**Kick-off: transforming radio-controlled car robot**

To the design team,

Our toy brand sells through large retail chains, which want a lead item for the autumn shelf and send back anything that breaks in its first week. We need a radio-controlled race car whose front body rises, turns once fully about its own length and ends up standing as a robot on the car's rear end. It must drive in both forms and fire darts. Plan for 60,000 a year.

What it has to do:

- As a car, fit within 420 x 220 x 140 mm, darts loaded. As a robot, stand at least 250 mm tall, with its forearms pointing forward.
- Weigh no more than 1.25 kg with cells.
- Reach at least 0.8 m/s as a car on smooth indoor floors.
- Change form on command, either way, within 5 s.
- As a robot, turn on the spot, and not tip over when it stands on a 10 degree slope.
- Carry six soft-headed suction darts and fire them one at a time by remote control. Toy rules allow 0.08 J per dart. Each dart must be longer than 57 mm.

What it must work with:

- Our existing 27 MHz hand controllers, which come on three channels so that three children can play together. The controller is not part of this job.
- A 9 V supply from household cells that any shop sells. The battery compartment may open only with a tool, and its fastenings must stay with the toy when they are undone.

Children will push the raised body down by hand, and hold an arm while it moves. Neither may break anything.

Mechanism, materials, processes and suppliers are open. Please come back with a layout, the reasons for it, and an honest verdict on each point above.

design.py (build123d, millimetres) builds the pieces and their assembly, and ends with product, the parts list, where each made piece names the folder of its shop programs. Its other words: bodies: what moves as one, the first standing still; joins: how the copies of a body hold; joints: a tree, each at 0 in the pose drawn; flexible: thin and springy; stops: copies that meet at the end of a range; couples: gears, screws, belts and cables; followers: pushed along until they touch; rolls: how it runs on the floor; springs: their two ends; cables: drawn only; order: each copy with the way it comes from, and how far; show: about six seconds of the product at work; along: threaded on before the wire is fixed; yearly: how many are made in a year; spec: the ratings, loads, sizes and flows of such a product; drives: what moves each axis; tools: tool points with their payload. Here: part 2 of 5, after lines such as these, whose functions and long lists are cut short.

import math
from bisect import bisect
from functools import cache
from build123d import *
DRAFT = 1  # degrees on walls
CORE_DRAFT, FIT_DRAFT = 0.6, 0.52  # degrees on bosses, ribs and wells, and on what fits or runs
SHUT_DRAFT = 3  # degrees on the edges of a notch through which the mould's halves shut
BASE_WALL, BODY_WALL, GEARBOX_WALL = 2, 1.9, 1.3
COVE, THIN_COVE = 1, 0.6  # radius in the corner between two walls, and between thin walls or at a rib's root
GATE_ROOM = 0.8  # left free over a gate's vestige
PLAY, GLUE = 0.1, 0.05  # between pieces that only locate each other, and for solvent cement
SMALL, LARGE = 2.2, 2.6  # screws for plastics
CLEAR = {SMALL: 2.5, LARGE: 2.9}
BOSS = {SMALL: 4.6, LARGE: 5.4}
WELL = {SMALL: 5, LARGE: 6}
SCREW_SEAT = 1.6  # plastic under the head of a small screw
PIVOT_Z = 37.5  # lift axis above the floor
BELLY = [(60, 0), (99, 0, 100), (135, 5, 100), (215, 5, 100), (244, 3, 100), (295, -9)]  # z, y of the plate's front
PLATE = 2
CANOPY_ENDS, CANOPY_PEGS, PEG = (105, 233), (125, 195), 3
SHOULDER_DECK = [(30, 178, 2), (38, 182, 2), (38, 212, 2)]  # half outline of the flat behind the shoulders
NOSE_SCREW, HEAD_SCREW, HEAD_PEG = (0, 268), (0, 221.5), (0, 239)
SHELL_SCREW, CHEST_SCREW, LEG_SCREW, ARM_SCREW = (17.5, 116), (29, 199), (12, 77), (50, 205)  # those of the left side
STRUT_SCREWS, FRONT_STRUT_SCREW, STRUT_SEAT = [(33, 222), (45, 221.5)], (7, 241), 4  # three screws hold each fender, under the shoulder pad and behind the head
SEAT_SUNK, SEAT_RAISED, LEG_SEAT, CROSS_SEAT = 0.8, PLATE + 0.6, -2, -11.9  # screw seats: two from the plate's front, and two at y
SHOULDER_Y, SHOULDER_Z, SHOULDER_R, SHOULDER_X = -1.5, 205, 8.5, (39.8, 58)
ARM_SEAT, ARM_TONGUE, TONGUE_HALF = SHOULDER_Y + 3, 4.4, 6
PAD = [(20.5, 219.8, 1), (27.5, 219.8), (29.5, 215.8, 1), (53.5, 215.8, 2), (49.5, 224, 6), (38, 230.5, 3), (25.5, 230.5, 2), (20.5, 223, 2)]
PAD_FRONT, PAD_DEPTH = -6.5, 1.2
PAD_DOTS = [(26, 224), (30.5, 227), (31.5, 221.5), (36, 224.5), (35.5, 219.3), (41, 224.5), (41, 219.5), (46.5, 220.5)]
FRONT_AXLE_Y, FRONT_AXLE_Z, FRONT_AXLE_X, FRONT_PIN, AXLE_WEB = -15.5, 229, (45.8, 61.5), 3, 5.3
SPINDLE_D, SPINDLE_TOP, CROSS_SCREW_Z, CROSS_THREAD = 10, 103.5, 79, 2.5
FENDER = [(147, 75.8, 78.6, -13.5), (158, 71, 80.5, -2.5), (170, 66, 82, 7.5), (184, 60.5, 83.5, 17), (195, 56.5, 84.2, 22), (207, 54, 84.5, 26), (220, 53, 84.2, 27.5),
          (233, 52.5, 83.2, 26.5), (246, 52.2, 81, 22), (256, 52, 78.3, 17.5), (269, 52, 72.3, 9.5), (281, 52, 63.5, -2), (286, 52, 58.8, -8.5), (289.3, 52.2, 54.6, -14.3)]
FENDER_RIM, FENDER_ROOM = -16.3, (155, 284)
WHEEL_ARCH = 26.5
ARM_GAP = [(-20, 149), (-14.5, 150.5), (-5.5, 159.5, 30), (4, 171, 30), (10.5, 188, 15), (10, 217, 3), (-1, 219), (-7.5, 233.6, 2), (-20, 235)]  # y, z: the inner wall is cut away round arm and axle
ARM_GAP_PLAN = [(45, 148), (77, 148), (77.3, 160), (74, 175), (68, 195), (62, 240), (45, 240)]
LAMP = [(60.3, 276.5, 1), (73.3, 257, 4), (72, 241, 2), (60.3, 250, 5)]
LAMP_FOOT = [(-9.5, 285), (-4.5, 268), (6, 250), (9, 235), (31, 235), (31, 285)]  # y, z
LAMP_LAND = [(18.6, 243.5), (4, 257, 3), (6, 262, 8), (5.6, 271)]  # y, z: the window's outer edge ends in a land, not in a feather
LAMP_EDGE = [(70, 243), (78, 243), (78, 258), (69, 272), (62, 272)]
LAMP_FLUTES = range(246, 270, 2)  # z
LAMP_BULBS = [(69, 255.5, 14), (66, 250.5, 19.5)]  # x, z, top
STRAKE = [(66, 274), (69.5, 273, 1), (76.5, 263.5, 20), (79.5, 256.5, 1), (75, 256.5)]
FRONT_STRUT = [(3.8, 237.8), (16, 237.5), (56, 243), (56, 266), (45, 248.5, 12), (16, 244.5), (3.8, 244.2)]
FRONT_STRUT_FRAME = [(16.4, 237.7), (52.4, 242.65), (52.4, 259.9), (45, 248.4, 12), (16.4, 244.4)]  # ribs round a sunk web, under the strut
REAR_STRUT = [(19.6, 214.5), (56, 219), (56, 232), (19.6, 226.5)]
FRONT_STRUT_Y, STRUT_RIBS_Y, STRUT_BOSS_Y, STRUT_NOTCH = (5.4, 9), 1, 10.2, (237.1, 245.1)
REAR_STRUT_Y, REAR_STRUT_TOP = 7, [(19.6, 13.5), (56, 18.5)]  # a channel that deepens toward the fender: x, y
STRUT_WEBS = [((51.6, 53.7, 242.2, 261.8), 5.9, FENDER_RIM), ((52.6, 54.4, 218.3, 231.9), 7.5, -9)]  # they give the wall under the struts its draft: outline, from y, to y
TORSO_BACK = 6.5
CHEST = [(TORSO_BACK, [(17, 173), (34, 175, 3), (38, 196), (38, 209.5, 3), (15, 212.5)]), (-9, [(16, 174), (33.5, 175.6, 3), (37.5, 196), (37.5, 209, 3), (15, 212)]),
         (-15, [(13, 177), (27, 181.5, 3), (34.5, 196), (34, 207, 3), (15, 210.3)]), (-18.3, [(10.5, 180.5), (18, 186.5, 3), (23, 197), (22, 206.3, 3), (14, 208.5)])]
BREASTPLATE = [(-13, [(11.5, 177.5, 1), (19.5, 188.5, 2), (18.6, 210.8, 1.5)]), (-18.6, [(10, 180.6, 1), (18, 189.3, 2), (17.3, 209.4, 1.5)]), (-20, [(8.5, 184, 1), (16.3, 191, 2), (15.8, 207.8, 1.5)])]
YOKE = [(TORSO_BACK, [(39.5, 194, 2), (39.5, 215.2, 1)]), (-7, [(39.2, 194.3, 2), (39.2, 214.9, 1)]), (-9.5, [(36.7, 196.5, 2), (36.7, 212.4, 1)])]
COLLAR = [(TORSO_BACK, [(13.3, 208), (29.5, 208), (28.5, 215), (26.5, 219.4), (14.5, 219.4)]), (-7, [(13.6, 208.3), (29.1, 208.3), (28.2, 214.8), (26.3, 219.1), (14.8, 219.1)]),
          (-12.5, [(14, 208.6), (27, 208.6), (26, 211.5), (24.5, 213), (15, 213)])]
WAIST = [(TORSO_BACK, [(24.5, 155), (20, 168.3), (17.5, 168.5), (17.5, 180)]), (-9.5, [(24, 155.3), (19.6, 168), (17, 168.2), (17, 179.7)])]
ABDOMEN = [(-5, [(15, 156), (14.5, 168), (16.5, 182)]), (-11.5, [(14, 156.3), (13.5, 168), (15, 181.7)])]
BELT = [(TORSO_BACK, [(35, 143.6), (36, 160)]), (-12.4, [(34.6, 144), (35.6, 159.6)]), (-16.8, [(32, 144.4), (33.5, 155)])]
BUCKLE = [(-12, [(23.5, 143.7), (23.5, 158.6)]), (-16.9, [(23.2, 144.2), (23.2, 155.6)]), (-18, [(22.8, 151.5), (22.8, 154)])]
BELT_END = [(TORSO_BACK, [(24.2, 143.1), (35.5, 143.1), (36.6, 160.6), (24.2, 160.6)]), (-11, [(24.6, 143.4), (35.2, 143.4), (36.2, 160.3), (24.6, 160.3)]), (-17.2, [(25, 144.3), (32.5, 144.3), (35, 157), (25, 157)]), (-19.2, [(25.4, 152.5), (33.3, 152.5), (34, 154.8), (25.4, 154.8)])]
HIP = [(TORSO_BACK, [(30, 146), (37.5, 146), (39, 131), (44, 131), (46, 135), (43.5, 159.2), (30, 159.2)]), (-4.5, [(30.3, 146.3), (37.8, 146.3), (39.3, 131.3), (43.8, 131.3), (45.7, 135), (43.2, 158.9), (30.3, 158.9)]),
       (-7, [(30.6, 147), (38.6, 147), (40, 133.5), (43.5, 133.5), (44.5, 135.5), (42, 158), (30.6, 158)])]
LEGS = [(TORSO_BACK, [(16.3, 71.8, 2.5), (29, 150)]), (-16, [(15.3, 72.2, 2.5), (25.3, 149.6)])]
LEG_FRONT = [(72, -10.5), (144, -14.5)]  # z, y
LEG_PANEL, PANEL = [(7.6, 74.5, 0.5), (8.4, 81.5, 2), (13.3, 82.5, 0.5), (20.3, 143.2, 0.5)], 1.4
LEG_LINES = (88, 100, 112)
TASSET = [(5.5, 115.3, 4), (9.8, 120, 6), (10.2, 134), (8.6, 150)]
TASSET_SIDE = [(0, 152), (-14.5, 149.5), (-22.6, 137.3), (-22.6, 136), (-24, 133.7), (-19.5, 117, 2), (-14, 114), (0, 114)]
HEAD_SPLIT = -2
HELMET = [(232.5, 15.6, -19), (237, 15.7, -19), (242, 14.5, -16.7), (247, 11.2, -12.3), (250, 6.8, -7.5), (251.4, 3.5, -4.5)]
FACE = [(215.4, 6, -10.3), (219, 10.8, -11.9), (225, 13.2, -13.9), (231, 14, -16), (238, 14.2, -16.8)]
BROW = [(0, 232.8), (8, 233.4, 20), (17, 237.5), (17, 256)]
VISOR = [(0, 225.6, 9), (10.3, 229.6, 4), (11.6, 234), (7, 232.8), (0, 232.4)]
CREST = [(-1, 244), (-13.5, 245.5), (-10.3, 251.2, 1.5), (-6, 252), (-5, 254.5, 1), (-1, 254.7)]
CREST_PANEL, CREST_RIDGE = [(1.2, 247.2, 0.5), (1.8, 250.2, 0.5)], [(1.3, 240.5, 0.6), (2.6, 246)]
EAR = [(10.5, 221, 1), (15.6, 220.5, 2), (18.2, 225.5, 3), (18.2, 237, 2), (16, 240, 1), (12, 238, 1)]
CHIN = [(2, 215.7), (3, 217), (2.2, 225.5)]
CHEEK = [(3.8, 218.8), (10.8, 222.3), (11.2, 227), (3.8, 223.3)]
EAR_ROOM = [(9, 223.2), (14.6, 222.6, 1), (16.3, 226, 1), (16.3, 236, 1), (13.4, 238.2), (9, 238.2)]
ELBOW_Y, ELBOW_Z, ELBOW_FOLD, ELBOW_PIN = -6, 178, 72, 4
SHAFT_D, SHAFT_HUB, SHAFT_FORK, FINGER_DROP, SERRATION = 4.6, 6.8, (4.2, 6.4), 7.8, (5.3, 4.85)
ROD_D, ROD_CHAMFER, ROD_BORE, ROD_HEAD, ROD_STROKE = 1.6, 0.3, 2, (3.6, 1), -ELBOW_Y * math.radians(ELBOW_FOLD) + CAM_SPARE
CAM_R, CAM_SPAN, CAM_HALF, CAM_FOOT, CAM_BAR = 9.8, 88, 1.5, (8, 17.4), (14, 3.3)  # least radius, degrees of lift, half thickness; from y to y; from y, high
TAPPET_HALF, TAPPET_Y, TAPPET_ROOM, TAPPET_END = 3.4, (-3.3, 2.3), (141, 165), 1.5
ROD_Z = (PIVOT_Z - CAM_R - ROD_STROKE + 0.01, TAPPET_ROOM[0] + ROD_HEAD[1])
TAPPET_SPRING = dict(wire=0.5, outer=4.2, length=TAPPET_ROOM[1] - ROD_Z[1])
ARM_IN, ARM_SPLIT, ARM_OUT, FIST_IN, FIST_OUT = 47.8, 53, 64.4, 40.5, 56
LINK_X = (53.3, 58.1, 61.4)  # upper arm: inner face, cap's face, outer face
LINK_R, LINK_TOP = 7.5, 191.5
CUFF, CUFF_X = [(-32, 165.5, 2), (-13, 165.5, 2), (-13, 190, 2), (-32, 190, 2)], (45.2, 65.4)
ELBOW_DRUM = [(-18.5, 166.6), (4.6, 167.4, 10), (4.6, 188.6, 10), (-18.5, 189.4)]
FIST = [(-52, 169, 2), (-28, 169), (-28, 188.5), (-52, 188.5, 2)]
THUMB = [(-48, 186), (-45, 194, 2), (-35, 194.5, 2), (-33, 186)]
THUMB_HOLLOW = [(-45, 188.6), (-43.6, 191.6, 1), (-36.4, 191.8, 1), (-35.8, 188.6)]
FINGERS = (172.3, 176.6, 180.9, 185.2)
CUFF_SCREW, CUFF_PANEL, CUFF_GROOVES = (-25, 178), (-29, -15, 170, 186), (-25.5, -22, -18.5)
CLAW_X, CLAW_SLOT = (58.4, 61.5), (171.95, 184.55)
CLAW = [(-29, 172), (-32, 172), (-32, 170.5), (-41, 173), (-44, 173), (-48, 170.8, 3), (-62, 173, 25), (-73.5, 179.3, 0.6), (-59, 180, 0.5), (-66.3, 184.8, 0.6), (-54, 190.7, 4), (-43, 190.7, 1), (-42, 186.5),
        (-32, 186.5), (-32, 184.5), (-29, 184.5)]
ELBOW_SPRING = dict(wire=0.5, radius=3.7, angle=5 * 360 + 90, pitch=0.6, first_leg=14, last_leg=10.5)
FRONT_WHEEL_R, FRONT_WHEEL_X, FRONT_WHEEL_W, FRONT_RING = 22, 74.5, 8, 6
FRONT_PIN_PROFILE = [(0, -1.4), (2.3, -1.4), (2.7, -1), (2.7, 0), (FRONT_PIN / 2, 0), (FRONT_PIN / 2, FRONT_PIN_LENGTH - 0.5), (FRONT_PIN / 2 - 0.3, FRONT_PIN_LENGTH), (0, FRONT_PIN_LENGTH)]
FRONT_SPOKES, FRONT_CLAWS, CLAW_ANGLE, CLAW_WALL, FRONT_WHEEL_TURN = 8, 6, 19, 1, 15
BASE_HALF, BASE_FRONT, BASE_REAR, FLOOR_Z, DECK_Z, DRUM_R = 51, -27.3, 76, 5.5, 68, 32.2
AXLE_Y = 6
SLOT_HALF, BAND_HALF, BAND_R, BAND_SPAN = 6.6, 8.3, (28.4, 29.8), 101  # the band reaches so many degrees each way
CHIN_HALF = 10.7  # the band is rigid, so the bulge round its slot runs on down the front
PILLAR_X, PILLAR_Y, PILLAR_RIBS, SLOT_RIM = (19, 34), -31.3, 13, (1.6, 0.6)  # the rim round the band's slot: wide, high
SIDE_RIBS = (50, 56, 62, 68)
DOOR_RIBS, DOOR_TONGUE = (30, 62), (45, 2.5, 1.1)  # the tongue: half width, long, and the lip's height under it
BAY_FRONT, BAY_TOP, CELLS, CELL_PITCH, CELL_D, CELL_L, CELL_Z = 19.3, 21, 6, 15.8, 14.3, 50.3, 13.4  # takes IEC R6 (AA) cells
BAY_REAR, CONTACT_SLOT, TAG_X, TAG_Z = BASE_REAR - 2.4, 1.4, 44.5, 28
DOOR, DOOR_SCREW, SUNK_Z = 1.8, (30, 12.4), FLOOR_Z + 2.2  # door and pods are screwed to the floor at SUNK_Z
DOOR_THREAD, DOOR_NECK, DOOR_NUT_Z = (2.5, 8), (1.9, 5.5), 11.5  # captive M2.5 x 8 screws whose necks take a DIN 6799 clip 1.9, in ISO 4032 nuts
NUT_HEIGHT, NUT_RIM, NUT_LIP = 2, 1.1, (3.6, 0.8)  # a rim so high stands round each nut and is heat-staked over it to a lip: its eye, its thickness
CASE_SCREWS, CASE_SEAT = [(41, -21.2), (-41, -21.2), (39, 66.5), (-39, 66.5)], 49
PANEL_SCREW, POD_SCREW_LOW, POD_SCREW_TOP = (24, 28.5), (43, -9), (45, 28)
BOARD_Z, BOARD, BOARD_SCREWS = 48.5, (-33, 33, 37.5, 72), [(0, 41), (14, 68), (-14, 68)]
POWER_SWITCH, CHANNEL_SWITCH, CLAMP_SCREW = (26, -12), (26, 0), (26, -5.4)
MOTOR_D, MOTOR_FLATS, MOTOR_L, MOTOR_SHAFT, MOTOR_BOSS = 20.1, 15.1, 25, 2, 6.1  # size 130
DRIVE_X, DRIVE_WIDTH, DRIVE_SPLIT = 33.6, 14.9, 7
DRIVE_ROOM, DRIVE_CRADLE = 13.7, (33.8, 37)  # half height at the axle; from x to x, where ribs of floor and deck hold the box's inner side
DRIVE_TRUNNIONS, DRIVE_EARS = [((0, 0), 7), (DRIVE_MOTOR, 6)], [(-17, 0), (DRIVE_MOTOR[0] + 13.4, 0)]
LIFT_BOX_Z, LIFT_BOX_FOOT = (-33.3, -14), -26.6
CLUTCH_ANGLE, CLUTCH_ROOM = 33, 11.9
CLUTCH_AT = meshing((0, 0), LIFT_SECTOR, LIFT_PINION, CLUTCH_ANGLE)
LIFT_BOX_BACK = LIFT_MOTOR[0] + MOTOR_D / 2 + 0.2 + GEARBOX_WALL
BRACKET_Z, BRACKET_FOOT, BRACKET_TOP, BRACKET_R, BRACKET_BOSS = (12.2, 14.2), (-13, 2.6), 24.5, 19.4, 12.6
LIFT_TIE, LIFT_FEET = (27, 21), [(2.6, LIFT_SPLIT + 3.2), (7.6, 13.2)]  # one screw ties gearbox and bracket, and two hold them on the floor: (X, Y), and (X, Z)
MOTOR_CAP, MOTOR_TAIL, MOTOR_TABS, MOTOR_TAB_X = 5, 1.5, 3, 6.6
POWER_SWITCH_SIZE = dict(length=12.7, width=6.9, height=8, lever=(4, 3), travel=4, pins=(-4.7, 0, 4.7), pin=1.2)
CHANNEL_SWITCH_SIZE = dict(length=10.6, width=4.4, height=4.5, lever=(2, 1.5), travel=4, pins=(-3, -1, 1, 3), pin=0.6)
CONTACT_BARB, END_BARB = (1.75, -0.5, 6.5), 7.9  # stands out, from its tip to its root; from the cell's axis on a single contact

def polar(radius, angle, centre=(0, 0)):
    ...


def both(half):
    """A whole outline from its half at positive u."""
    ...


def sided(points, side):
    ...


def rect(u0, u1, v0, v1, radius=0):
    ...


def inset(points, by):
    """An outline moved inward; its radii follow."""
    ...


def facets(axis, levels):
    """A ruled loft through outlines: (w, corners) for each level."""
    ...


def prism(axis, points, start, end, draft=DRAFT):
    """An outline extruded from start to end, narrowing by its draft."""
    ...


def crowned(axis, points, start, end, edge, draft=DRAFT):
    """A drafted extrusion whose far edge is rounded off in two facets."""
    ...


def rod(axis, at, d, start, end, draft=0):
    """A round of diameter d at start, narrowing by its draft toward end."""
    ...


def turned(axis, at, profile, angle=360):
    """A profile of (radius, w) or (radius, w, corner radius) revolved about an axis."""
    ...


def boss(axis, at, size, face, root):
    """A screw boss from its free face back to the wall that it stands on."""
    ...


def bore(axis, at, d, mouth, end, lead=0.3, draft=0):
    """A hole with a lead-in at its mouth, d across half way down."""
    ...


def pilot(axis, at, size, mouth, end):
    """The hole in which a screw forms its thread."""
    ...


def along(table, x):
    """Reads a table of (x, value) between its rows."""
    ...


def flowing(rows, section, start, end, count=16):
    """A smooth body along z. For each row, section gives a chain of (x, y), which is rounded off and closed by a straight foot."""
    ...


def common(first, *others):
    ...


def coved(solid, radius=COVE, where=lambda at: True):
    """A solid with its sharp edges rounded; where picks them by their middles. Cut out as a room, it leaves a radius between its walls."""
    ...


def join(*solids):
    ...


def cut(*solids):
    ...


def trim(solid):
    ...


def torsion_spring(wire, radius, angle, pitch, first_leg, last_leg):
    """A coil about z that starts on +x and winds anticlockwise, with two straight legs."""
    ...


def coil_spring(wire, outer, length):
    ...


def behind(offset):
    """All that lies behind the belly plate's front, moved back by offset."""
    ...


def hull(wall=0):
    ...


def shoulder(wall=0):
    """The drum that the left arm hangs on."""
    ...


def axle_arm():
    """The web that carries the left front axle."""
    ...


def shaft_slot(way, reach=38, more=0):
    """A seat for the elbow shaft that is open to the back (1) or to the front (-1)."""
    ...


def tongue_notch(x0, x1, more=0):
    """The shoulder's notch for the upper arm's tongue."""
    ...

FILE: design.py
def make_belly_plate():
    shoulders = both([*SHOULDER_DECK[:2], (38, 195.5), (SHOULDER_X[1], 195.5), (SHOULDER_X[1], 214.6), (53.6, 216), (50.8, 222), (50.8, 233.3), (42, 233.3), (17, 231)])
    axle = (FRONT_AXLE_Y, FRONT_AXLE_Z)
    with BuildPart() as wing:  # what stands on the plate at the left shoulder
        join(shoulder(), axle_arm(), crowned("y", PAD, 6, PAD_FRONT, 0.4), rod("x", axle, 6.9, 50, FRONT_AXLE_X[1], CORE_DRAFT), rod("x", axle, 7.6, FRONT_AXLE_X[0], FRONT_AXLE_X[0] + AXLE_WEB))
    with BuildPart() as plate:
        join(hull(), prism("y", shoulders, 0, 10, 0))
        trim(behind(0))
        join(wing.part, mirror(wing.part, Plane.YZ, mode=Mode.PRIVATE))
        cut(behind(PLATE))
        for side in (1, -1):
            rooms = [coved(shoulder(BODY_WALL), COVE, lambda at: at.Y < TORSO_BACK), prism("y", inset([PAD[0], (43, 219.8), (43, 225), *PAD[5:]], 1.7), 9, PAD_FRONT + PAD_DEPTH + 1.6)]
            rooms += [prism("y", rect(36, 42, 217.4, 223, 0.5), 9, PAD_FRONT + PAD_DEPTH + 1.6), prism("y", inset(PAD, 1.2), PAD_FRONT - 1, PAD_FRONT + PAD_DEPTH, 0)]
            rooms += [tongue_notch(54, 60)]
            cut(*[room if side > 0 else room.mirror(Plane.YZ) for room in rooms])
        join(*[boss("y", at, SMALL, ARM_SEAT, SHOULDER_Y - SHOULDER_R + 1) for at in both([ARM_SCREW])])
        join(*[rod("y", at, WELL[SMALL] + 2, REAR_STRUT_Y, PAD_FRONT + PAD_DEPTH + 1, -CORE_DRAFT) for at in both(STRUT_SCREWS)])
        join(*[boss("y", at, SMALL, 8.5, 1) for at in both([LEG_SCREW])])
        join(common(rod("z", (0, 0), SPINDLE_D + 2 * PLATE, 74.3, SPINDLE_TOP + 2), behind(1)))  # trough for the spindle
        for at in [*both([SHELL_SCREW]), NOSE_SCREW, HEAD_SCREW]:  # level seats on the sloping plate
            front = along(BELLY, at[1])
            join(rod("y", at, 7, front + 1, front + SEAT_RAISED))
            cut(rod("y", at, CLEAR[SMALL], front - 2, front + 5), *([rod("y", at, WELL[SMALL], front - 2, front + SEAT_SUNK)] if at != HEAD_SCREW else []))
        for at in both([FRONT_STRUT_SCREW]):
            join(rod("y", at, 7, along(BELLY, at[1]) + 1, FRONT_STRUT_Y[0]))
        for at in both([FRONT_STRUT_SCREW, *STRUT_SCREWS]):
            cut(rod("y", at, CLEAR[SMALL], STRUT_SEAT, 9, -CORE_DRAFT), rod("y", at, WELL[SMALL] - 0.5, STRUT_SEAT, PAD_FRONT, -CORE_DRAFT))
        cut(rod("z", (0, 0), SPINDLE_D + PLAY, 70, SPINDLE_TOP), rod("z", (0, 0), ROD_BORE + 0.6, SPINDLE_TOP - 1, SPINDLE_TOP + 12), rod("y", HEAD_PEG, PEG + PLAY, 0, 9))
        # Forks that bear the elbow shaft, and the tappet's way
        root = along(BELLY, ELBOW_Z) + 1
        join(*[prism("y", rect(side * SHAFT_FORK[0], side * SHAFT_FORK[1], ELBOW_Z - 4.5, ELBOW_Z + 7.5), root, ELBOW_Y - 1.3, CORE_DRAFT).cut(shaft_slot(-1)) for side in (1, -1)])
        way, foot, back = TAPPET_HALF + PLAY, TAPPET_ROOM[0] - TAPPET_END - GATE_ROOM, TAPPET_Y[1] + PLAY
        join(prism("y", rect(-way - 1.5, way + 1.5, foot - 1.5, TAPPET_ROOM[1] + 3, THIN_COVE), root, TAPPET_Y[0] + 0.5, CORE_DRAFT))
        fillet([edge for edge in plate.edges() if (edge @ 0.5).Y > root - 1.5 and abs((edge @ 0.5).X) < 8 and foot - 3 < (edge @ 0.5).Z < ELBOW_Z + 9], THIN_COVE)
        cut(prism("y", rect(-way, way, foot, TAPPET_ROOM[1] + 4), back, -4, -CORE_DRAFT), prism("y", rect(-ROD_BORE / 2, ROD_BORE / 2, foot - 2, foot + 1), ROD_BORE / 2, -4, -CORE_DRAFT),
            *[prism("y", rect(side * 0.7, side * 2.5, foot + 0.5, TAPPET_ROOM[1] + 4), root - 1, back - 1, -CORE_DRAFT) for side in (1, -1)])
        for side in (1, -1):
            leg, chest, arm = sided([LEG_SCREW, CHEST_SCREW, ARM_SCREW], side)
            cut(pilot("y", leg, SMALL, 0, 9), rod("y", chest, CLEAR[SMALL], 0, 9), pilot("y", arm, SMALL, ARM_SEAT, -7.5),
                rod("x", axle, FRONT_PIN + 0.15, side * 40, side * 70))
    return plate.part


def make_shoulder_pad_left():
    with BuildPart() as pad:
        join(prism("y", inset(PAD, 1.2 + PLAY), PAD_FRONT + PAD_DEPTH, PAD_FRONT, 0))
        join(*[rod("y", at, 2.2, PAD_FRONT, PAD_FRONT - 0.6, 40) for at in PAD_DOTS])
    return pad.part


def make_shoulder_pad_right():
    return mirror(make_shoulder_pad_left(), Plane.YZ)


@cache
def fender(wall=0):
    def section(z, inner, outer, top):
        slopes = [along([(row[0], row[k]) for row in FENDER], z + 4) - along([(row[0], row[k]) for row in FENDER], z - 4) for k in (1, 2, 3)]
        inner, outer, top = (value + way * wall * math.hypot(1, slope / 8) for value, way, slope in zip((inner, outer, top), (1, -1, -1), slopes))
        wide, high, foot = outer - inner, top - FENDER_RIM, FENDER_RIM - wall
        lean = min(0.025 * high, 0.2 * wide)
        return [(inner, foot), (inner + 0.8 * lean, top - 0.2 * high), (inner + lean + 0.01 * wide, top), (inner + 0.55 * wide, top - 0.02 * high), (outer - 0.07 * wide - lean / 2, top - 0.32 * high), (outer, foot)]

    return flowing(FENDER, section, *(FENDER_ROOM if wall else (FENDER[0][0], FENDER[-1][0])), 17)


def rear_strut(wall=0):
    """The strut, or with a wall the room under it."""
    ends = [(x, along(REAR_STRUT_TOP, x) - wall) for x in (15, 60)]
    return common(prism("y", inset(REAR_STRUT, wall), REAR_STRUT_Y - wall, 20), prism("z", [(15, 0), (51.5 if wall else 60, 0), (51.3 if wall else 60, along(ends, 51.3 if wall else 60)), ends[0]], 210, 240, 0))


@cache
def make_fender_left():
    with BuildPart() as wing:
        join(fender(), prism("y", STRAKE, FENDER_RIM, -9.5, 6))
        join(crowned("y", FRONT_STRUT, *FRONT_STRUT_Y, 1), prism("y", FRONT_STRUT_FRAME, FRONT_STRUT_Y[0], STRUT_RIBS_Y), rear_strut().cut(rear_strut(BODY_WALL)))
        for (x0, x1, z0, z1), top, foot in STRUT_WEBS:
            spread = (top - foot) * math.tan(math.radians(SHUT_DRAFT))
            join(facets("y", [(top, rect(x0, x1, z0, z1)), (foot, rect(x0 + (top - foot) * 0.011, x1, z0 - spread, z1 + spread))]))
        cut(fender(BODY_WALL), prism("y", inset(FRONT_STRUT_FRAME, 1.6), STRUT_RIBS_Y, FRONT_STRUT_Y[1] - BODY_WALL))
        cut(rod("x", (FRONT_AXLE_Y, FRONT_AXLE_Z), 2 * WHEEL_ARCH, 66, 95))
        cut(common(prism("x", ARM_GAP, 45, 90, 0), prism("y", ARM_GAP_PLAN, -25, 30, 0)).cut(prism("y", REAR_STRUT, REAR_STRUT_Y, 20, 0)))
        cut(prism("y", LAMP, -12, 30, -DRAFT), common(prism("x", [*LAMP_LAND, (30, LAMP_LAND[-1][1]), (30, LAMP_LAND[0][1])], 60, 80, 0), prism("y", LAMP_EDGE, 0, 25, 0)))
        join(boss("y", FRONT_STRUT_SCREW, SMALL, STRUT_BOSS_Y, FRONT_STRUT_Y[1] - 0.5), *[common(boss("y", at, SMALL, REAR_STRUT_Y, 19), rear_strut()) for at in STRUT_SCREWS])
        cut(pilot("y", FRONT_STRUT_SCREW, SMALL, FRONT_STRUT_Y[0], STRUT_BOSS_Y), *[pilot("y", at, SMALL, REAR_STRUT_Y, REAR_STRUT_Y + 7) for at in STRUT_SCREWS])
    return wing.part


def make_fender_right():
    return mirror(make_fender_left(), Plane.YZ)


@cache
def make_lamp_left():
    with BuildPart() as lamp:
        join(common(prism("y", inset(LAMP, -1.6), -15, 30, CORE_DRAFT), prism("x", LAMP_FOOT, 50, 90, 0), fender(BODY_WALL + GLUE)))
        for *at, top in LAMP_BULBS:
            join(turned("y", at, [(0, top - 7), (2.1, top - 7), (2, top, 1.8), (0, top)]))
        cut(common(prism("y", inset(LAMP, 0.1), -15, 30), fender(BODY_WALL + 1.7)))
        fluted = common(prism("y", inset(LAMP, 0.5), -15, 30), fender(BODY_WALL + 1.25))
        cut(*[fluted & prism("y", rect(55, 80, z - 0.75, z + 0.75), -15, 30, CORE_DRAFT) for z in LAMP_FLUTES])
    return lamp.part


def make_lamp_right():
    return mirror(make_lamp_left(), Plane.YZ)


def armour(levels, wall=0, whole=True, side=1):
    """One plate of the torso, or with a wall the room inside it."""
    last = len(levels) - 1
    return facets("y", [(y + (wall * (1 if k == last else 0.45) if k else 1.5 * wall), inset(both(points) if whole else sided(points, side), wall * (0.85 if k == last > 1 else 1))) for k, (y, points) in enumerate(levels)])


def hollow(levels, wall=BODY_WALL, whole=True, side=1, *fronts):
    """The room in a plate of the torso, with a radius in its corners."""
    room = armour([(y, [p[:2] for p in points]) for y, points in levels], wall, whole, side)
    return coved(room.cut(*fronts) if fronts else room, COVE, lambda at: at.Y < TORSO_BACK)


def leg_front(depth):
    """All that lies in front of the legs' sloping face, moved back by depth."""
    return prism("x", [(along(LEG_FRONT, 60) + depth, 60), (along(LEG_FRONT, 160) + depth, 160), (-40, 160), (-40, 60)], -40, 40, 0)


def tasset(wall=0):
    front, side = ([p[:2] for p in points] if wall else points for points in (TASSET, TASSET_SIDE))
    plate = common(prism("y", inset(both(front), wall), -7 + wall, -26), prism("x", inset(side, wall), -15, 15, 0))
    return coved(plate, COVE, lambda at: at.Y < -6) if wall else plate


def make_torso():
    chest_face = along(BELLY, CHEST_SCREW[1])
    with BuildPart() as legs:
        join(armour(LEGS))
        cut(leg_front(0), common(prism("y", both(LEG_PANEL), -9, -20, -CORE_DRAFT), leg_front(PANEL)))
    with BuildPart() as torso:
        join(legs.part, tasset(), *[armour(levels) for levels in (CHEST, BREASTPLATE, YOKE, WAIST, ABDOMEN, BELT, BUCKLE)])
        join(*[armour(levels, 0, False, side) for levels in (COLLAR, BELT_END, HIP) for side in (1, -1)])
        join(prism("y", rect(-33.8, 33.8, ELBOW_Z - 4.4, ELBOW_Z + 5, 1.5), TORSO_BACK, ELBOW_Y - 3.9))  # round the elbow shaft
        cut(hollow(LEGS, BODY_WALL, True, 1, leg_front(PANEL + 1.6)), tasset(BODY_WALL), armour(CHEST, BODY_WALL), *[hollow(levels) for levels in (YOKE, WAIST, BELT)])
        cut(*[hollow(levels[:2], 1.7, False, side) for levels in (COLLAR, HIP) for side in (1, -1)], *[prism("y", rect(side * 16.6, side * 24.4, 206, 213), 0, -9.6) for side in (1, -1)])
        join(*[rod("y", at, WELL[SMALL] + 2.4, -8.5, 1, CORE_DRAFT) for at in both([LEG_SCREW])], boss("y", (0, CROSS_SCREW_Z), LARGE, 1, -8.5))
        join(prism("y", rect(-8, 8, SPINDLE_TOP - 6, SPINDLE_TOP - 4.4), -10, 1, CORE_DRAFT))  # upper saddle for the spindle
        join(*[prism("y", rect(-3, 3, z, z + 1.6), root, TAPPET_Y[0] - PLAY, CORE_DRAFT) for z, root in ((151, -15.8), (163, -8.5))])  # they close the tappet's way
        cut(shaft_slot(1), prism("y", rect(-SHAFT_FORK[1] - 0.8, SHAFT_FORK[1] + 0.8, ELBOW_Z - 5, ELBOW_Z + 8), 0, ELBOW_Y - SHAFT_HUB / 2 - 0.4, CORE_DRAFT))
        cut(behind(0))
        join(*[common(boss("y", at, SMALL, chest_face, -19), armour(CHEST, 1)) for at in both([CHEST_SCREW])])
        cut(rod("z", (0, 0), SPINDLE_D + PLAY, 70, SPINDLE_TOP), rod("y", (0, CROSS_SCREW_Z), CROSS_THREAD + 0.1, -15, 1, -CORE_DRAFT))
        for side in (1, -1):
            leg, chest = sided([LEG_SCREW, CHEST_SCREW], side)
            cut(rod("y", leg, WELL[SMALL] - 0.3, LEG_SEAT, -14, -CORE_DRAFT), rod("y", leg, CLEAR[SMALL], -5, 1), pilot("y", chest, SMALL, chest_face, -12))
    return torso.part


def make_leg_panel():
    with BuildPart() as panel:
        join(common(prism("y", inset(both(LEG_PANEL), PLAY), -9, -20), leg_front(PANEL)))
        cut(leg_front(0.1), prism("y", inset(both(TASSET), -PLAY), -9, -20, -DRAFT))
        cut(*[prism("x", [(along(LEG_FRONT, z) + 0.5, z), (along(LEG_FRONT, z) - 0.5, z + 1), (along(LEG_FRONT, z) - 0.5, z - 1)], -25, 25, 0) for z in LEG_LINES])
        join(rod("y", (0, CROSS_SCREW_Z), 6.2, along(LEG_FRONT, CROSS_SCREW_Z) + 0.8, CROSS_SEAT, 10))
        cut(rod("y", (0, CROSS_SCREW_Z), CROSS_THREAD + 0.3, -15, 0))
    return panel.part


def skull(rows, wall=0, back=None):
    """Helmet or face from the parting forward; with back, the shallow rear of it."""
    def section(z, width, front):
        depth, width, foot = (HEAD_SPLIT - front if back is None else -back * width / 15), width - wall, HEAD_SPLIT + math.copysign(0.6 + wall, 1 if back is None else -1)
        depth -= wall * math.copysign(1, depth)
        half = [(width, foot), (0.97 * width, HEAD_SPLIT - 0.5 * depth), (0.42 * width, HEAD_SPLIT - depth)]
        return [*half, *sided(half[::-1], -1)]

    return flowing(rows, section, rows[0][0] + wall, rows[-1][0] - 1.7 * wall * (rows is HELMET), 9)


def head_side(front):
    return prism("y", rect(-25, 25, 210, 260), HEAD_SPLIT, -25 if front else 15, 0)


def make_head_front():
    with BuildPart() as head:
        join(common(skull(FACE), prism("y", rect(-20, 20, 215.5, 237.8), HEAD_SPLIT, -20)), common(skull(HELMET), prism("y", both(BROW), HEAD_SPLIT, -22)))
        join(common(prism("x", CREST, -5, 5, 0), prism("y", rect(-3.6, 3.6, 240, 258), HEAD_SPLIT, -14, 4)), crowned("y", both(CHIN), -7, -14.5, 0.6))
        join(common(prism("y", both(CREST_RIDGE), -10, -22), skull(HELMET, -0.6)))
        cut(prism("y", both(CREST_PANEL), -9, -14, -DRAFT).cut(prism("x", inset(CREST, 0.7), -5, 5, 0)))
        for side in (1, -1):
            cheek = common(prism("y", sided(CHEEK, side), -5, -20), skull(FACE, -0.7))
            louvres = [prism("y", sided([(x, along(CHEEK[:2], x) + rise) for x, rise in ((4.8, low), (10, low), (10, low + 0.8), (4.8, low + 0.8))], side), -5, -20, 0) for low in (1, 2.7)]
            join(crowned("y", sided(EAR, side), HEAD_SPLIT, -7.5, 1.2), cheek.cut(*[louvre.cut(skull(FACE, -0.3)) for louvre in louvres]))
        cut(common(skull(FACE, 1.7), prism("y", rect(-20, 20, 217.3, 239), 0, -22)))
        cut(common(skull(HELMET, 1.7), prism("y", rect(-20, 20, 237.3, 248.3), 0, -22)))
        cut(prism("y", both(VISOR), -6, -25, -DRAFT), *[prism("y", sided(EAR_ROOM, side), 0, -5.5) for side in (1, -1)])
        join(boss("y", HEAD_SCREW, SMALL, HEAD_SPLIT, -12.9), rod("y", HEAD_PEG, 2.4, 1.2, -17.4, -CORE_DRAFT))  # the post keeps it from turning on its screw
        cut(pilot("y", HEAD_SCREW, SMALL, HEAD_SPLIT, -11.5))
    return head.part


def make_head_back():
    seat = along(BELLY, HEAD_SCREW[1])
    with BuildPart() as head:
        join(skull(FACE, back=4.6), common(skull(HELMET, back=4.4), prism("y", rect(-20, 20, 236.5, 260), -4, 10)))
        trim(head_side(False))
        cut(prism("y", both([(4, 217.5, 1), (9, 220, 3), (12, 228, 9), (12.5, 241, 6), (6, 248, 4)]), HEAD_SPLIT - 1, HEAD_SPLIT + 1.4, 25))
        join(rod("y", HEAD_SCREW, BOSS[SMALL] + 1, HEAD_SPLIT, seat + 1, CORE_DRAFT), rod("y", HEAD_PEG, 5.5, 0, 6, CORE_DRAFT))
        cut(behind(0))
        join(rod("y", HEAD_PEG, PEG, 2, along(BELLY, HEAD_PEG[1]) + PLATE))
        cut(rod("y", HEAD_SCREW, CLEAR[SMALL], -3, 10, -CORE_DRAFT), rod("y", HEAD_PEG, 2.6, -3, 1.5))
    return head.part


def make_visor():
    with BuildPart() as visor:
        join(common(skull(FACE, 1.7 + GLUE), prism("y", both([(0, 224.7, 9), (14, 229), (14, 235.4)]), -6.5, -20)))
        cut(skull(FACE, 3.1))
    return visor.part


@cache
def make_upper_arm_left():
    inner, cap, outer = LINK_X
    elbow = (ELBOW_Y, ELBOW_Z)
    link, link_face = [[(ELBOW_Y + side * (LINK_R - lean), z, radius) for side, z, radius in ((-1, ELBOW_Z - LINK_R + lean, LINK_R - 0.1 - lean), (1, ELBOW_Z - LINK_R + lean, LINK_R - 0.1 - lean),
                                                                                                 (1, LINK_TOP + lean, 1), (-1, LINK_TOP + lean, 1))] for lean in (0, 0.09)]  # the core forms its top
    head = [(ELBOW_Y - 5, 186), (ELBOW_Y + 2, 186), (SHOULDER_Y + 9, 197.5, 8), (SHOULDER_Y + 9, SHOULDER_Z + 9, 6), (SHOULDER_Y - 9, SHOULDER_Z + 9, 6)]
    leg = ELBOW_Y + ELBOW_SPRING["radius"] - ELBOW_SPRING["wire"] / 2
    with BuildPart() as arm:
        join(facets("x", [(inner, link), (outer - 0.2, link_face)]), crowned("x", head, cap, outer, 1.2))
        cut(prism("x", inset(link, 1.5), inner - 1, outer - 2, CORE_DRAFT))
        cut(prism("x", [(ELBOW_Y + 3, ELBOW_Z - 10), (ELBOW_Y + 3, ELBOW_Z), (ELBOW_Y - 10, ELBOW_Z + 1), (ELBOW_Y - 10, ELBOW_Z - 10)], inner - 1, outer - 2, CORE_DRAFT))  # way for the spring's leg
        join(rod("x", elbow, 6.4, inner, outer - 1, -CORE_DRAFT), rod("x", (leg - 1.3, ELBOW_Z + 8.5), 2.6, inner + 0.3, outer - 1, -CORE_DRAFT))  # bearing, and post for the spring
        join(prism("x", rect(ARM_SEAT - 0.05, ARM_SEAT + ARM_TONGUE + 0.05, SHOULDER_Z - TONGUE_HALF, SHOULDER_Z + TONGUE_HALF), cap + 1, ARM_SCREW[0] - 3.5, FIT_DRAFT))  # tongue in the shoulder
        cut(bore("x", elbow, ELBOW_PIN + 0.2, inner, outer, 0.3, FIT_DRAFT), rod("y", ARM_SCREW, CLEAR[SMALL], -10, 10), rod("x", (SHOULDER_Y, SHOULDER_Z), 4.4, outer, outer - 1, 15))
    return arm.part


def make_upper_arm_right():
    return mirror(make_upper_arm_left(), Plane.YZ)


def shaft_key(at, flats):
    """The square, set on a corner, by which the elbow shaft turns a forearm."""
    return [(*polar(flats / math.sqrt(2), angle, at), 0.6) for angle in (0, 90, 180, 270)]


@cache
def make_forearm_inner_left():
    elbow = (ELBOW_Y, ELBOW_Z)
    with BuildPart() as arm:
        join(crowned("x", CUFF, ARM_SPLIT, CUFF_X[0], 1.6), crowned("x", ELBOW_DRUM, ARM_SPLIT, ARM_IN, 1.2), prism("x", FIST, ARM_SPLIT, 47.5), crowned("x", THUMB, ARM_SPLIT, 45, 1.5))
        join(crowned("x", rect(-51.5, -33.5, 169.6, 187.9, 1.8), 48, FIST_IN, 1.2))
        for z in FINGERS:
            join(turned("y", (FIST_IN + 1, z), [(0, -50.5), (1.9, -50.5), (2, -44.5), (1.7, -43.7), (2, -43), (1.9, -34, 1.6), (0, -34)]), rod("x", (-50.8, z), 4.2, 48.5, FIST_IN + 1.2, CORE_DRAFT),
                 Pos(FIST_IN + 1.2, -50.8, z) * Solid.make_sphere(2.01))
        join(crowned("x", rect(-54, -50, 168.5, 189, 1.2), ARM_SPLIT, 48, 0.6))  # knuckle guard
        cut(prism("x", inset(CUFF, BODY_WALL), ARM_SPLIT + 1, CUFF_X[0] + BODY_WALL), prism("x", inset(ELBOW_DRUM, BODY_WALL), ARM_SPLIT + 1, ARM_IN + BODY_WALL))
        cut(prism("x", rect(-49.8, -35.3, 171.3, 186.2, 1), ARM_SPLIT + 1, FIST_IN + 2),
            prism("x", rect(-44, -36, 184, 192.4, 1), ARM_SPLIT + 1, 47), prism("x", rect(-37, -32, 171.6, 185.9), ARM_SPLIT + 1, 49.4), prism("x", THUMB_HOLLOW, 45, 45.8, 10))
        join(rod("x", elbow, 9.6, ARM_SPLIT, ARM_IN + 1, -CORE_DRAFT), rod("x", CUFF_SCREW, WELL[SMALL] + 2.2, ARM_SPLIT, CUFF_X[0] + 1, -CORE_DRAFT))
        cut(prism("x", shaft_key(elbow, SHAFT_D + 0.16), ARM_IN, ARM_SPLIT + 1, FIT_DRAFT), rod("x", CUFF_SCREW, WELL[SMALL] - 0.3, ARM_SPLIT - SCREW_SEAT, CUFF_X[0] - 1, -CORE_DRAFT), rod("x", CUFF_SCREW, CLEAR[SMALL], 40, 60))
    return arm.part


def make_forearm_inner_right():
    return mirror(make_forearm_inner_left(), Plane.YZ)

@cache
def make_forearm_outer_left():
    elbow, link_out = (ELBOW_Y, ELBOW_Z), LINK_X[2] + 0.2
    edge = polar(LINK_R, -ELBOW_FOLD, elbow)
    sweep_room = [(ELBOW_Y - LINK_R, ELBOW_Z), edge, polar(25, 90 - ELBOW_FOLD, edge), (20, 205), (ELBOW_Y - LINK_R, 205)]
    leg = ELBOW_Z - ELBOW_SPRING["radius"] + ELBOW_SPRING["wire"] / 2
    with BuildPart() as arm:
        join(crowned("x", CUFF, ARM_SPLIT, CUFF_X[1], 1.6), crowned("x", ELBOW_DRUM, ARM_SPLIT, ARM_OUT, 1), crowned("x", FIST, ARM_SPLIT, FIST_OUT, 1), crowned("x", THUMB, ARM_SPLIT, 55, 1))
        join(crowned("x", rect(-54, -50, 168.5, 189, 1.2), ARM_SPLIT, 55, 0.6), crowned("x", rect(-38.5, -34.5, 168.5, 189, 1), ARM_SPLIT, FIST_OUT + 1.2, 0.8))
        join(prism("x", rect(*CUFF_PANEL, 1.5), CUFF_X[1] - 0.5, CUFF_X[1] + 0.6, 30))
        cut(*[prism("x", rect(y - 0.6, y + 0.6, 173, 183), CUFF_X[1] + 1, CUFF_X[1] + 0.2, 10) for y in CUFF_GROOVES])
        cut(prism("x", inset(CUFF, BODY_WALL), ARM_SPLIT - 1, CUFF_X[1] - BODY_WALL), prism("x", inset(ELBOW_DRUM, BODY_WALL), ARM_SPLIT - 1, ARM_OUT - BODY_WALL))
        cut(prism("x", rect(-49.8, -35.3, 171.3, 186.2, 1), ARM_SPLIT - 1, FIST_OUT - BODY_WALL))
        cut(prism("x", sweep_room, link_out, ARM_SPLIT - 1, -CORE_DRAFT))  # its two ends stop the elbow
        join(rod("x", elbow, 7.4, link_out, ARM_OUT - 1), boss("x", CUFF_SCREW, SMALL, ARM_SPLIT, CUFF_X[1] - 1))
        join(rod("x", (ELBOW_Y - 12, leg + 1.3), 2.6, ARM_SPLIT + 0.5, CUFF_X[1] - 1, -CORE_DRAFT))  # post for the spring
        cut(rod("x", elbow, ELBOW_PIN + 2 * PLAY, link_out, ARM_OUT - 1), pilot("x", CUFF_SCREW, SMALL, ARM_SPLIT, ARM_OUT - 2))
        cut(prism("y", rect(*CLAW_X, *CLAW_SLOT), -33, -29, 0))
    return arm.part


def make_forearm_outer_right():
    return mirror(make_forearm_outer_left(), Plane.YZ)


def make_claw():
    with BuildPart() as claw:
        join(prism("x", CLAW, GLUE - CLAW_X[1], -GLUE - CLAW_X[0], 0))
    return claw.part


def make_elbow_shaft():
    """Its finger is an involute, so the tappet always bears under it at y = 0 and pushes straight."""
    base, end, hub = -ELBOW_Y, ARM_OUT - 1.2, SHAFT_FORK[0] - 0.6
    half = [(SHAFT_HUB / 2, hub), (SHAFT_D / 2, hub + 0.15), (SHAFT_D / 2, ARM_IN - 2.7), (4.5, ARM_IN - 2.5, 1), (4.7, ARM_IN - 0.2), (ELBOW_PIN / 2, ARM_IN - PLAY), (ELBOW_PIN / 2, end - 0.4), (ELBOW_PIN / 2 - 0.4, end), (0, end)]
    flank = [polar(FINGER_DROP - base * turn, -90 - math.degrees(turn), polar(base, -math.degrees(turn))) for turn in (1.28, 1.1, 0.8, 0.5, 0.2, -0.12)]
    with BuildPart() as shaft:
        with BuildSketch(Plane.YZ):
            with BuildLine():
                Spline(*flank)
                Polyline(flank[-1], (flank[-1][0] + 0.4, -5.8), (2.8, 1.2), (0, 0), flank[0])
            make_face()
        extrude(amount=hub, both=True)
        trim(prism("z", rect(0.6 - hub, hub - 0.6, -5, 12), 2, -10, CORE_DRAFT))
        join(turned("x", (0, 0), [*[(r, -x, *corner) for r, x, *corner in half[::-1]], *half]))
        join(*[prism("x", [polar(SERRATION[k % 2], 15 * k) for k in range(24)], side * (ARM_IN - 1.7), side * (ARM_IN - 0.25), 0) for side in (1, -1)])
        join(*[prism("x", shaft_key((0, 0), SHAFT_D), side * (ARM_IN - 0.5), side * (ARM_SPLIT - 0.3), 0) for side in (1, -1)])
        cut(common(prism("x", [(-1.6, 4), (-1.5, -0.8), (1.6, -1.6), (3, -5), (4.6, -5.4), (4.8, 4)], -2, 2, 0), prism("z", rect(-1.1, 1.1, -3, 6), 4, -6, CORE_DRAFT)))  # cores out the hub
    return shaft.part


def make_push_rod():
    length, (across, high) = ROD_Z[1] - ROD_Z[0], ROD_HEAD
    with BuildPart() as wire:
        join(rod("z", (0, 0), ROD_D, 0, length), rod("z", (0, 0), across, length - high, length))
        chamfer(wire.edges().sort_by(Axis.Z)[0], ROD_CHAMFER)
    return wire.part


def make_tappet():
    """A cage for the rod's head and its spring. It is solid up to 8 N and gives way when a forearm is held or pulled."""
    (low, high), (front, back), room = TAPPET_ROOM, TAPPET_Y, TAPPET_SPRING["outer"] / 2 + 0.15
    with BuildPart() as tappet:
        join(prism("y", rect(-TAPPET_HALF, TAPPET_HALF, low - TAPPET_END, high + TAPPET_END, 0.6), back, front, FIT_DRAFT), prism("y", rect(-2.5, 2.5, high + 1, ELBOW_Z - FINGER_DROP - 0.01), 1.2, -1.2, 0))
        cut(prism("z", both([(room, -room, room - 0.1), (room + 0.05, back + 0.5)]), low, high, 0), prism("z", both([(ROD_D / 2 + PLAY, -ROD_D / 2 - PLAY, ROD_D / 2), (ROD_D / 2 + 2 * PLAY, back + 0.5)]), low - 2, low, 0))
    return tappet.part


def make_tappet_spring():
    return coil_spring(**TAPPET_SPRING)


def make_elbow_spring():
    return torsion_spring(**ELBOW_SPRING)


def ring_section(less=0):
    return inset([(FRONT_WHEEL_R - FRONT_RING, -FRONT_WHEEL_W / 2, 2.6), (FRONT_WHEEL_R, -FRONT_WHEEL_W / 2, 3.2), (FRONT_WHEEL_R, FRONT_WHEEL_W / 2, 3.2), (FRONT_WHEEL_R - FRONT_RING, FRONT_WHEEL_W / 2, 2.6)], less)


def claws(less, spare=0):
    return [Rot(0, 0, 360 / FRONT_CLAWS * k - CLAW_ANGLE / 2 - spare) * turned("z", (0, 0), ring_section(less), CLAW_ANGLE + 2 * spare) for k in range(FRONT_CLAWS)]


def make_front_ring():
    middle = FRONT_WHEEL_R - FRONT_RING / 2
    with BuildPart() as ring:
        join(turned("z", (0, 0), ring_section()))
        cut(*claws(-0.5, 0.2))
        join(turned("z", (0, 0), ring_section(CLAW_WALL)))
        trim(rod("z", (0, 0), 60, 0, 10))
        cut(groove(middle - 0.9, middle + 0.9, 0, 1.7))
    return ring.part


def make_front_wheel_half():
    inner = FRONT_WHEEL_R - FRONT_RING
    with BuildPart() as half:
        join(*claws(0.02), turned("z", (0, 0), [(inner - 1.1, 0), (inner - 0.1, 0), (inner - 0.1, 2), (inner - 1.1, 2)]), rod("z", (0, 0), 7.6, 0, 4.5, 4))
        for k in range(FRONT_CLAWS):
            join(Rot(0, 0, 360 / FRONT_CLAWS * k) * prism("z", rect(inner - 0.8, inner + 0.5, -2, 2), 0, 2, 0))
        for k in range(FRONT_SPOKES):
            join(Rot(0, 0, 360 / FRONT_SPOKES * (k + 0.5)) * facets("z", [(0, [(2, -0.9), (inner - 0.5, -1.9), (inner - 0.5, 1.9), (2, 0.9)]), (2.6, [(2, -0.5), (inner - 1, -1.2), (inner - 1, 1.2), (2, 0.5)])]))
        trim(rod("z", (0, 0), 60, 0, 10))
        cut(turned("z", (0, 0), ring_section(CLAW_WALL)), bore("z", (0, 0), FRONT_PIN - 0.05, 0, 5))
    return half.part


def make_front_pin():
    with BuildPart() as pin:
        join(turned("z", (0, 0), FRONT_PIN_PROFILE))
    return pin.part


def make_front_spacer():
    with BuildPart() as spacer:
        join(rod("z", (0, 0), 7, 0, FRONT_WHEEL_X - 4.5 - FRONT_AXLE_X[1] - 0.2, DRAFT))
        cut(rod("z", (0, 0), FRONT_PIN + 0.3, 0, 10, FIT_DRAFT))
    return spacer.part


# ---- Base
def tub(wall=0):
    return prism("z", inset(rect(-BASE_HALF, BASE_HALF, BASE_FRONT, BASE_REAR, 0 if wall else 2.5), wall), PIVOT_Z + wall, FLOOR_Z + wall, CORE_DRAFT)


def chin(wall=0):
    """The bulge in which the band passes under the slot's end."""
    return common(rod("x", (0, PIVOT_Z), 2 * (DRUM_R - wall), -15, 15), prism("z", rect(-CHIN_HALF + wall, CHIN_HALF - wall, -40, -5), PIVOT_Z + wall, 10))


def rib(u0, u1, v0, v1, foot, top):
    return prism("z", rect(u0, u1, v0, v1), top, foot, -CORE_DRAFT)


def guide(u0, u1, v0, v1, foot, top):
    """A rib whose chamfered end leads a piece into its pocket."""
    way, points = math.copysign(1, top - foot), rect(u0, u1, v0, v1)
    return facets("z", [(foot, inset(points, -abs(top - foot) * math.tan(math.radians(FIT_DRAFT)))), (top - way * 1.5, points), (top, inset(points, 0.6))])


def hexagon(flats, at=(0, 0)):
    return [polar(flats / math.sqrt(3), 60 * k, at) for k in range(6)]


def drive_cradles(way, root):
    """Ribs under (-1) or over (1) both drive gearboxes at the axle. They take the tilt that the wheel's load gives the box."""
    edge = PIVOT_Z + way * (DRIVE_ROOM + GEARBOX_WALL + 0.1)
    return [rib(side * DRIVE_CRADLE[0], side * end, AXLE_Y - half, AXLE_Y + half, root, edge + way * gap) for side in (1, -1) for end, half, gap in ((DRIVE_CRADLE[1], 1.1, 0), (BASE_HALF - 1, 0.8, 0.3))]


def trunnion_seats():
    """Half-round seats for the drive gearboxes in both side walls."""
    return [rod("x", (AXLE_Y + at[0], PIVOT_Z), d + PLAY, side * 45, side * 55) for at, d in DRIVE_TRUNNIONS for side in (1, -1)]


def cell_x(k):
    return (k - (CELLS - 1) / 2) * CELL_PITCH


def make_lower_base(staked=True):
    inside, roof = FLOOR_Z + BASE_WALL, BAY_TOP + BASE_WALL
    bay = prism("z", rect(-BASE_HALF + 2.3, BASE_HALF - 2.3, BAY_FRONT, BAY_REAR), FLOOR_Z, BAY_TOP, CORE_DRAFT)
    room = tub(BASE_WALL).cut(prism("z", rect(-60, 60, BAY_FRONT - 1.8, 90), 0, roof, CORE_DRAFT))
    with BuildPart() as base:
        rim = [(SLOT_HALF + SLOT_RIM[0], PIVOT_Z - SLOT_HALF - SLOT_RIM[0] + 0.5, SLOT_HALF + 0.9), (SLOT_HALF + SLOT_RIM[0] + 0.2, PIVOT_Z)]
        join(common(rod("x", (0, PIVOT_Z), 2 * (DRUM_R + SLOT_RIM[1]), -15, 15), prism("y", both(rim), -35, -25, 0)))
        join(tub(), chin(), prism("z", rect(-BASE_HALF, BASE_HALF, -DRUM_R, -20, 1), PIVOT_Z, PIVOT_Z - BASE_WALL, 0))
        for side in (1, -1):
            join(prism("z", rect(side * PILLAR_X[0], side * PILLAR_X[1], PILLAR_Y, -20, 0.8), PIVOT_Z - 1, FLOOR_Z, CORE_DRAFT))
            join(*[prism("z", rect(side * (BASE_HALF - 1), side * (BASE_HALF + 0.8), y - 1.5, y + 1.5), PIVOT_Z, FLOOR_Z + 2, CORE_DRAFT) for y in SIDE_RIBS])
        cut(coved(room, COVE, lambda at: at.Z < PIVOT_Z and (at - Vector(0, BAY_FRONT, roof)).length > BASE_WALL), chin(BASE_WALL), coved(bay, COVE, lambda at: at.Z > CELL_Z and abs(at.X) > 1))
        pitch = (PIVOT_Z - FLOOR_Z - 6) / PILLAR_RIBS
        cut(*[prism("y", rect(side * (PILLAR_X[0] + 2.5), side * (PILLAR_X[1] - 2.5), z, z + 1.1), PILLAR_Y - 1, PILLAR_Y + 0.9, 0) for side in (1, -1) for z in [FLOOR_Z + 2.5 + k * pitch for k in range(PILLAR_RIBS)]])
        cut(*[coved(prism("z", rect(side * (PILLAR_X[0] + BASE_WALL), side * (PILLAR_X[1] - BASE_WALL), PILLAR_Y + 2.3, -22), PIVOT_Z, inside, CORE_DRAFT), COVE, lambda at: at.Z < PIVOT_Z - 1 and at.Y < -23) for side in (1, -1)])
        cut(prism("y", both([(SLOT_HALF, PIVOT_Z - SLOT_HALF + 0.5, SLOT_HALF - 0.7), (SLOT_HALF + 0.2, PIVOT_Z + 1)]), -35, -25, 0))
        # Cell dividers; each stops short of one end wall, by turns front and rear, and holds a bridging contact against it.
        for k in range(CELLS - 1):
            front, rear = (BAY_FRONT - 0.5, BAY_REAR - CONTACT_SLOT) if k % 2 else (BAY_FRONT + CONTACT_SLOT, BAY_REAR + 0.5)
            x = cell_x(k + 0.5)
            join(prism("z", rect(x - 0.6, x + 0.6, front, rear), BAY_TOP + 0.5, CELL_Z - 2, CORE_DRAFT))
        fillet([edge for edge in base.edges().filter_by_position(Axis.Z, BAY_TOP - PLAY, BAY_TOP + PLAY) if edge.length > CELL_L and abs((edge @ 0.5).X) < cell_x(CELLS - 1)], THIN_COVE)
        join(*[prism("z", rect(side * (cell_x(CELLS - 0.5) - 0.6), side * (BASE_HALF - 2), *span), BAY_TOP + 0.5, FLOOR_Z + 2, CORE_DRAFT) for side in (1, -1)
               for span in ((BAY_FRONT - 0.5, BAY_FRONT + 2), (BAY_REAR - CONTACT_SLOT - 2, BAY_REAR - CONTACT_SLOT))])
        barbs = [(cell_x(k + 0.5), k % 2) for k in range(CELLS - 1)] + [(side * (cell_x(CELLS - 1) + END_BARB), 1) for side in (1, -1)]
        for x, rear in barbs:  # a core through the roof leaves a ledge for each contact's barb
            wall, way = (BAY_REAR, -1) if rear else (BAY_FRONT, 1)
            cut(prism("z", rect(x - 0.9, x + 0.9, wall + way * (CONTACT_SLOT - 0.5), wall + way * (CONTACT_BARB[0] + 0.45)), CELL_Z + CONTACT_BARB[1] - PLAY / 2, roof + COVE, -CORE_DRAFT))
        cut(prism("z", rect(-DOOR_TONGUE[0] - 0.3, DOOR_TONGUE[0] + 0.3, BAY_REAR - 1, BASE_REAR + 1), 0, FLOOR_Z + 0.7, 0))  # way for the door's tongue
        # Wells and bosses
        for at in CASE_SCREWS:
            foot = FLOOR_Z if at[1] < BAY_FRONT else BAY_TOP
            join(rod("z", at, WELL[LARGE] + 3, CASE_SEAT + 3, foot + 1, -CORE_DRAFT))
            cut(rod("z", at, WELL[LARGE], CASE_SEAT, foot - 0.1, -CORE_DRAFT), rod("z", at, CLEAR[LARGE], 0, 60), bore("z", at, BOSS[LARGE] + 0.2, CASE_SEAT + 3, CASE_SEAT + 2))
        pod_x, pod_y = POD_SCREW_LOW
        join(*[rib(side * (pod_x - 6.1), side * (BASE_HALF - 1), pod_y - 8.1, pod_y + 8.1, inside - 1, SUNK_Z + BASE_WALL) for side in (1, -1)])
        cut(*[prism("z", rect(side * (pod_x - 4.3), side * 55, pod_y - 6.3, pod_y + 6.3), FLOOR_Z, SUNK_Z) for side in (1, -1)])
        for at in both([POD_SCREW_LOW]):
            join(boss("z", at, LARGE, SUNK_Z + 8, SUNK_Z + 1))
            cut(pilot("z", at, LARGE, SUNK_Z, SUNK_Z + 9))
        (eye, lip), nut_top = NUT_LIP, DOOR_NUT_Z + NUT_HEIGHT
        for at in both([DOOR_SCREW]):
            join(rod("z", at, 11.8, SUNK_Z + BASE_WALL, inside - 1, -CORE_DRAFT), rod("z", at, 8.8, nut_top + NUT_RIM, SUNK_Z + 1, -CORE_DRAFT))
            cut(rod("z", at, 8.6, FLOOR_Z, SUNK_Z, DRAFT), rod("z", at, 5.2, FLOOR_Z, SUNK_Z + 0.8, DRAFT), rod("z", at, DOOR_THREAD[0] + 0.4, 0, DOOR_NUT_Z),
                facets("z", [(z, hexagon(flats, at)) for z, flats in ((DOOR_NUT_Z, 4.92), (nut_top, 4.96), (nut_top + NUT_RIM, 5.6))]))
            if staked:
                join(rod("z", at, 8, nut_top, nut_top + lip))
                cut(rod("z", at, eye, nut_top, nut_top + lip), rod("z", at, 9, nut_top + lip, nut_top + NUT_RIM))
        for at in BOARD_SCREWS:
            join(boss("z", at, SMALL, BOARD_Z, roof - 1))
            cut(pilot("z", at, SMALL, BOARD_Z, BOARD_Z - 9), rod("z", at, 2.5, CELL_Z - 3, BOARD_Z - 11, CORE_DRAFT))
        for x, z in both([PANEL_SCREW]):
            join(rib(x - LARGE, x + LARGE, BASE_REAR - 8, BASE_REAR - 1, roof - 1, z + LARGE + 0.1))
            cut(pilot("y", (x, z), LARGE, BASE_REAR, BASE_REAR - 9))
        # Pockets and screw wells for the lift gearbox and the twist bracket, and stops and cradles for the drive gearboxes
        low, high = LIFT_BOX_Z
        seat = PIVOT_Z + LIFT_BOX_FOOT
        join(rib(low - 0.6, low + 2.2, -25.5, 0, inside - 1, seat), rib(high - 2.2, high + 0.6, -25.5, -4, inside - 1, seat), guide(high + PLAY, high + 2, -25.9, -4.2, inside - 1, seat + 4),
             guide(low - 2, low - PLAY, -16, -4, inside - 1, seat + 4), guide(low, low + 3.5, LIFT_BOX_BACK + PLAY, LIFT_BOX_BACK + 2, inside - 1, seat + 6),
             rib(low + 3, high - 3, CLUTCH_AT[0] - 0.8, CLUTCH_AT[0] + 0.8, roof - 1, PIVOT_Z + CLUTCH_AT[1] - CLUTCH_ROOM - GEARBOX_WALL - 0.7))
        inner, outer = BRACKET_Z
        join(*[guide(x, x + 1.9, BRACKET_FOOT[0] - 1, -8.4, inside - 1, inside + 3.2) for x in (inner - 1.9 - PLAY, outer + PLAY)],
             guide(inner - 1.2, outer + 1.2, BRACKET_FOOT[0] - 2, BRACKET_FOOT[0] - PLAY, inside - 1, inside + 3.4), *[guide(x, x + 1.9, 23, 29, roof - 1, roof + 4) for x in (inner - 1.9 - PLAY, outer + PLAY)])
        for y, x in LIFT_FEET:
            join(rod("z", (x, y), WELL[LARGE] + 2.6, seat, inside - 1, -CORE_DRAFT))
            cut(rod("z", (x, y), WELL[LARGE] - 0.3, FLOOR_Z, seat - BASE_WALL, DRAFT), rod("z", (x, y), CLEAR[LARGE], FLOOR_Z, seat))
        join(*drive_cradles(-1, inside - 1))
        join(*[rib(side * (DRIVE_X - 1.5), side * (DRIVE_X - PLAY), 24, 30, roof - 1, PIVOT_Z - 7) for side in (1, -1)])
        between = DRIVE_X - MOTOR_L - MOTOR_TAIL - 1.5 * PLAY  # this rib keeps both drive motors in their sockets
        join(rib(-between, between, BOARD_SCREWS[0][1] + 2, BOARD_SCREWS[0][1] + 3.5, roof - 1, PIVOT_Z + 1))
        # Pocket for the arm cam
        join(rib(-CAM_HALF - 1.6, CAM_HALF + 1.6, CAM_FOOT[0] - 1.5, CAM_BAR[0] - 0.5, inside - 1, inside + 4.5), rib(-CAM_HALF - 1.6, -CAM_HALF - 0.25, CAM_BAR[0] - 1, BAY_FRONT - 1, inside - 1, roof),
             *[rib(side * (CAM_HALF + 0.15), side * (CAM_HALF + 1.6), BAY_FRONT, 24, roof - 1, roof + 4) for side in (1, -1)])
        cut(prism("z", rect(-CAM_HALF - PLAY, CAM_HALF + PLAY, CAM_FOOT[0] - PLAY, CAM_BAR[0]), inside, inside + 5, -CORE_DRAFT))
        # Switch pockets, the boss for their clamp, and the ways for the battery tags
        join(boss("z", CLAMP_SCREW, SMALL, inside + CHANNEL_SWITCH_SIZE["height"], inside - 1))
        for (x, y), size in ((POWER_SWITCH, POWER_SWITCH_SIZE), (CHANNEL_SWITCH, CHANNEL_SWITCH_SIZE)):
            length, width, run, lever = size["length"] + 0.2, size["width"] + 0.2, size["lever"][0] + size["travel"] + 1, size["lever"][1] + 1
            join(rib(x - length / 2 - 1.3, x + length / 2 + 1.3, y - width / 2 - 1.3, y + width / 2 + 1.3, inside - 1, inside + 3))
            cut(prism("z", rect(x - length / 2, x + length / 2, y - width / 2, y + width / 2), inside, inside + 4, 0), prism("z", rect(x - run / 2, x + run / 2, y - lever / 2, y + lever / 2), 0, inside + 1, 0))
        cut(*[prism("z", rect(side * TAG_X - 1.8, side * TAG_X + 1.8, BAY_REAR - 1.1, BAY_REAR - 0.1), BAY_TOP - 1, roof + 1, 0) for side in (1, -1)], *trunnion_seats())
        cut(pilot("z", CLAMP_SCREW, SMALL, inside + CHANNEL_SWITCH_SIZE["height"], inside - 0.7))
    return base.part
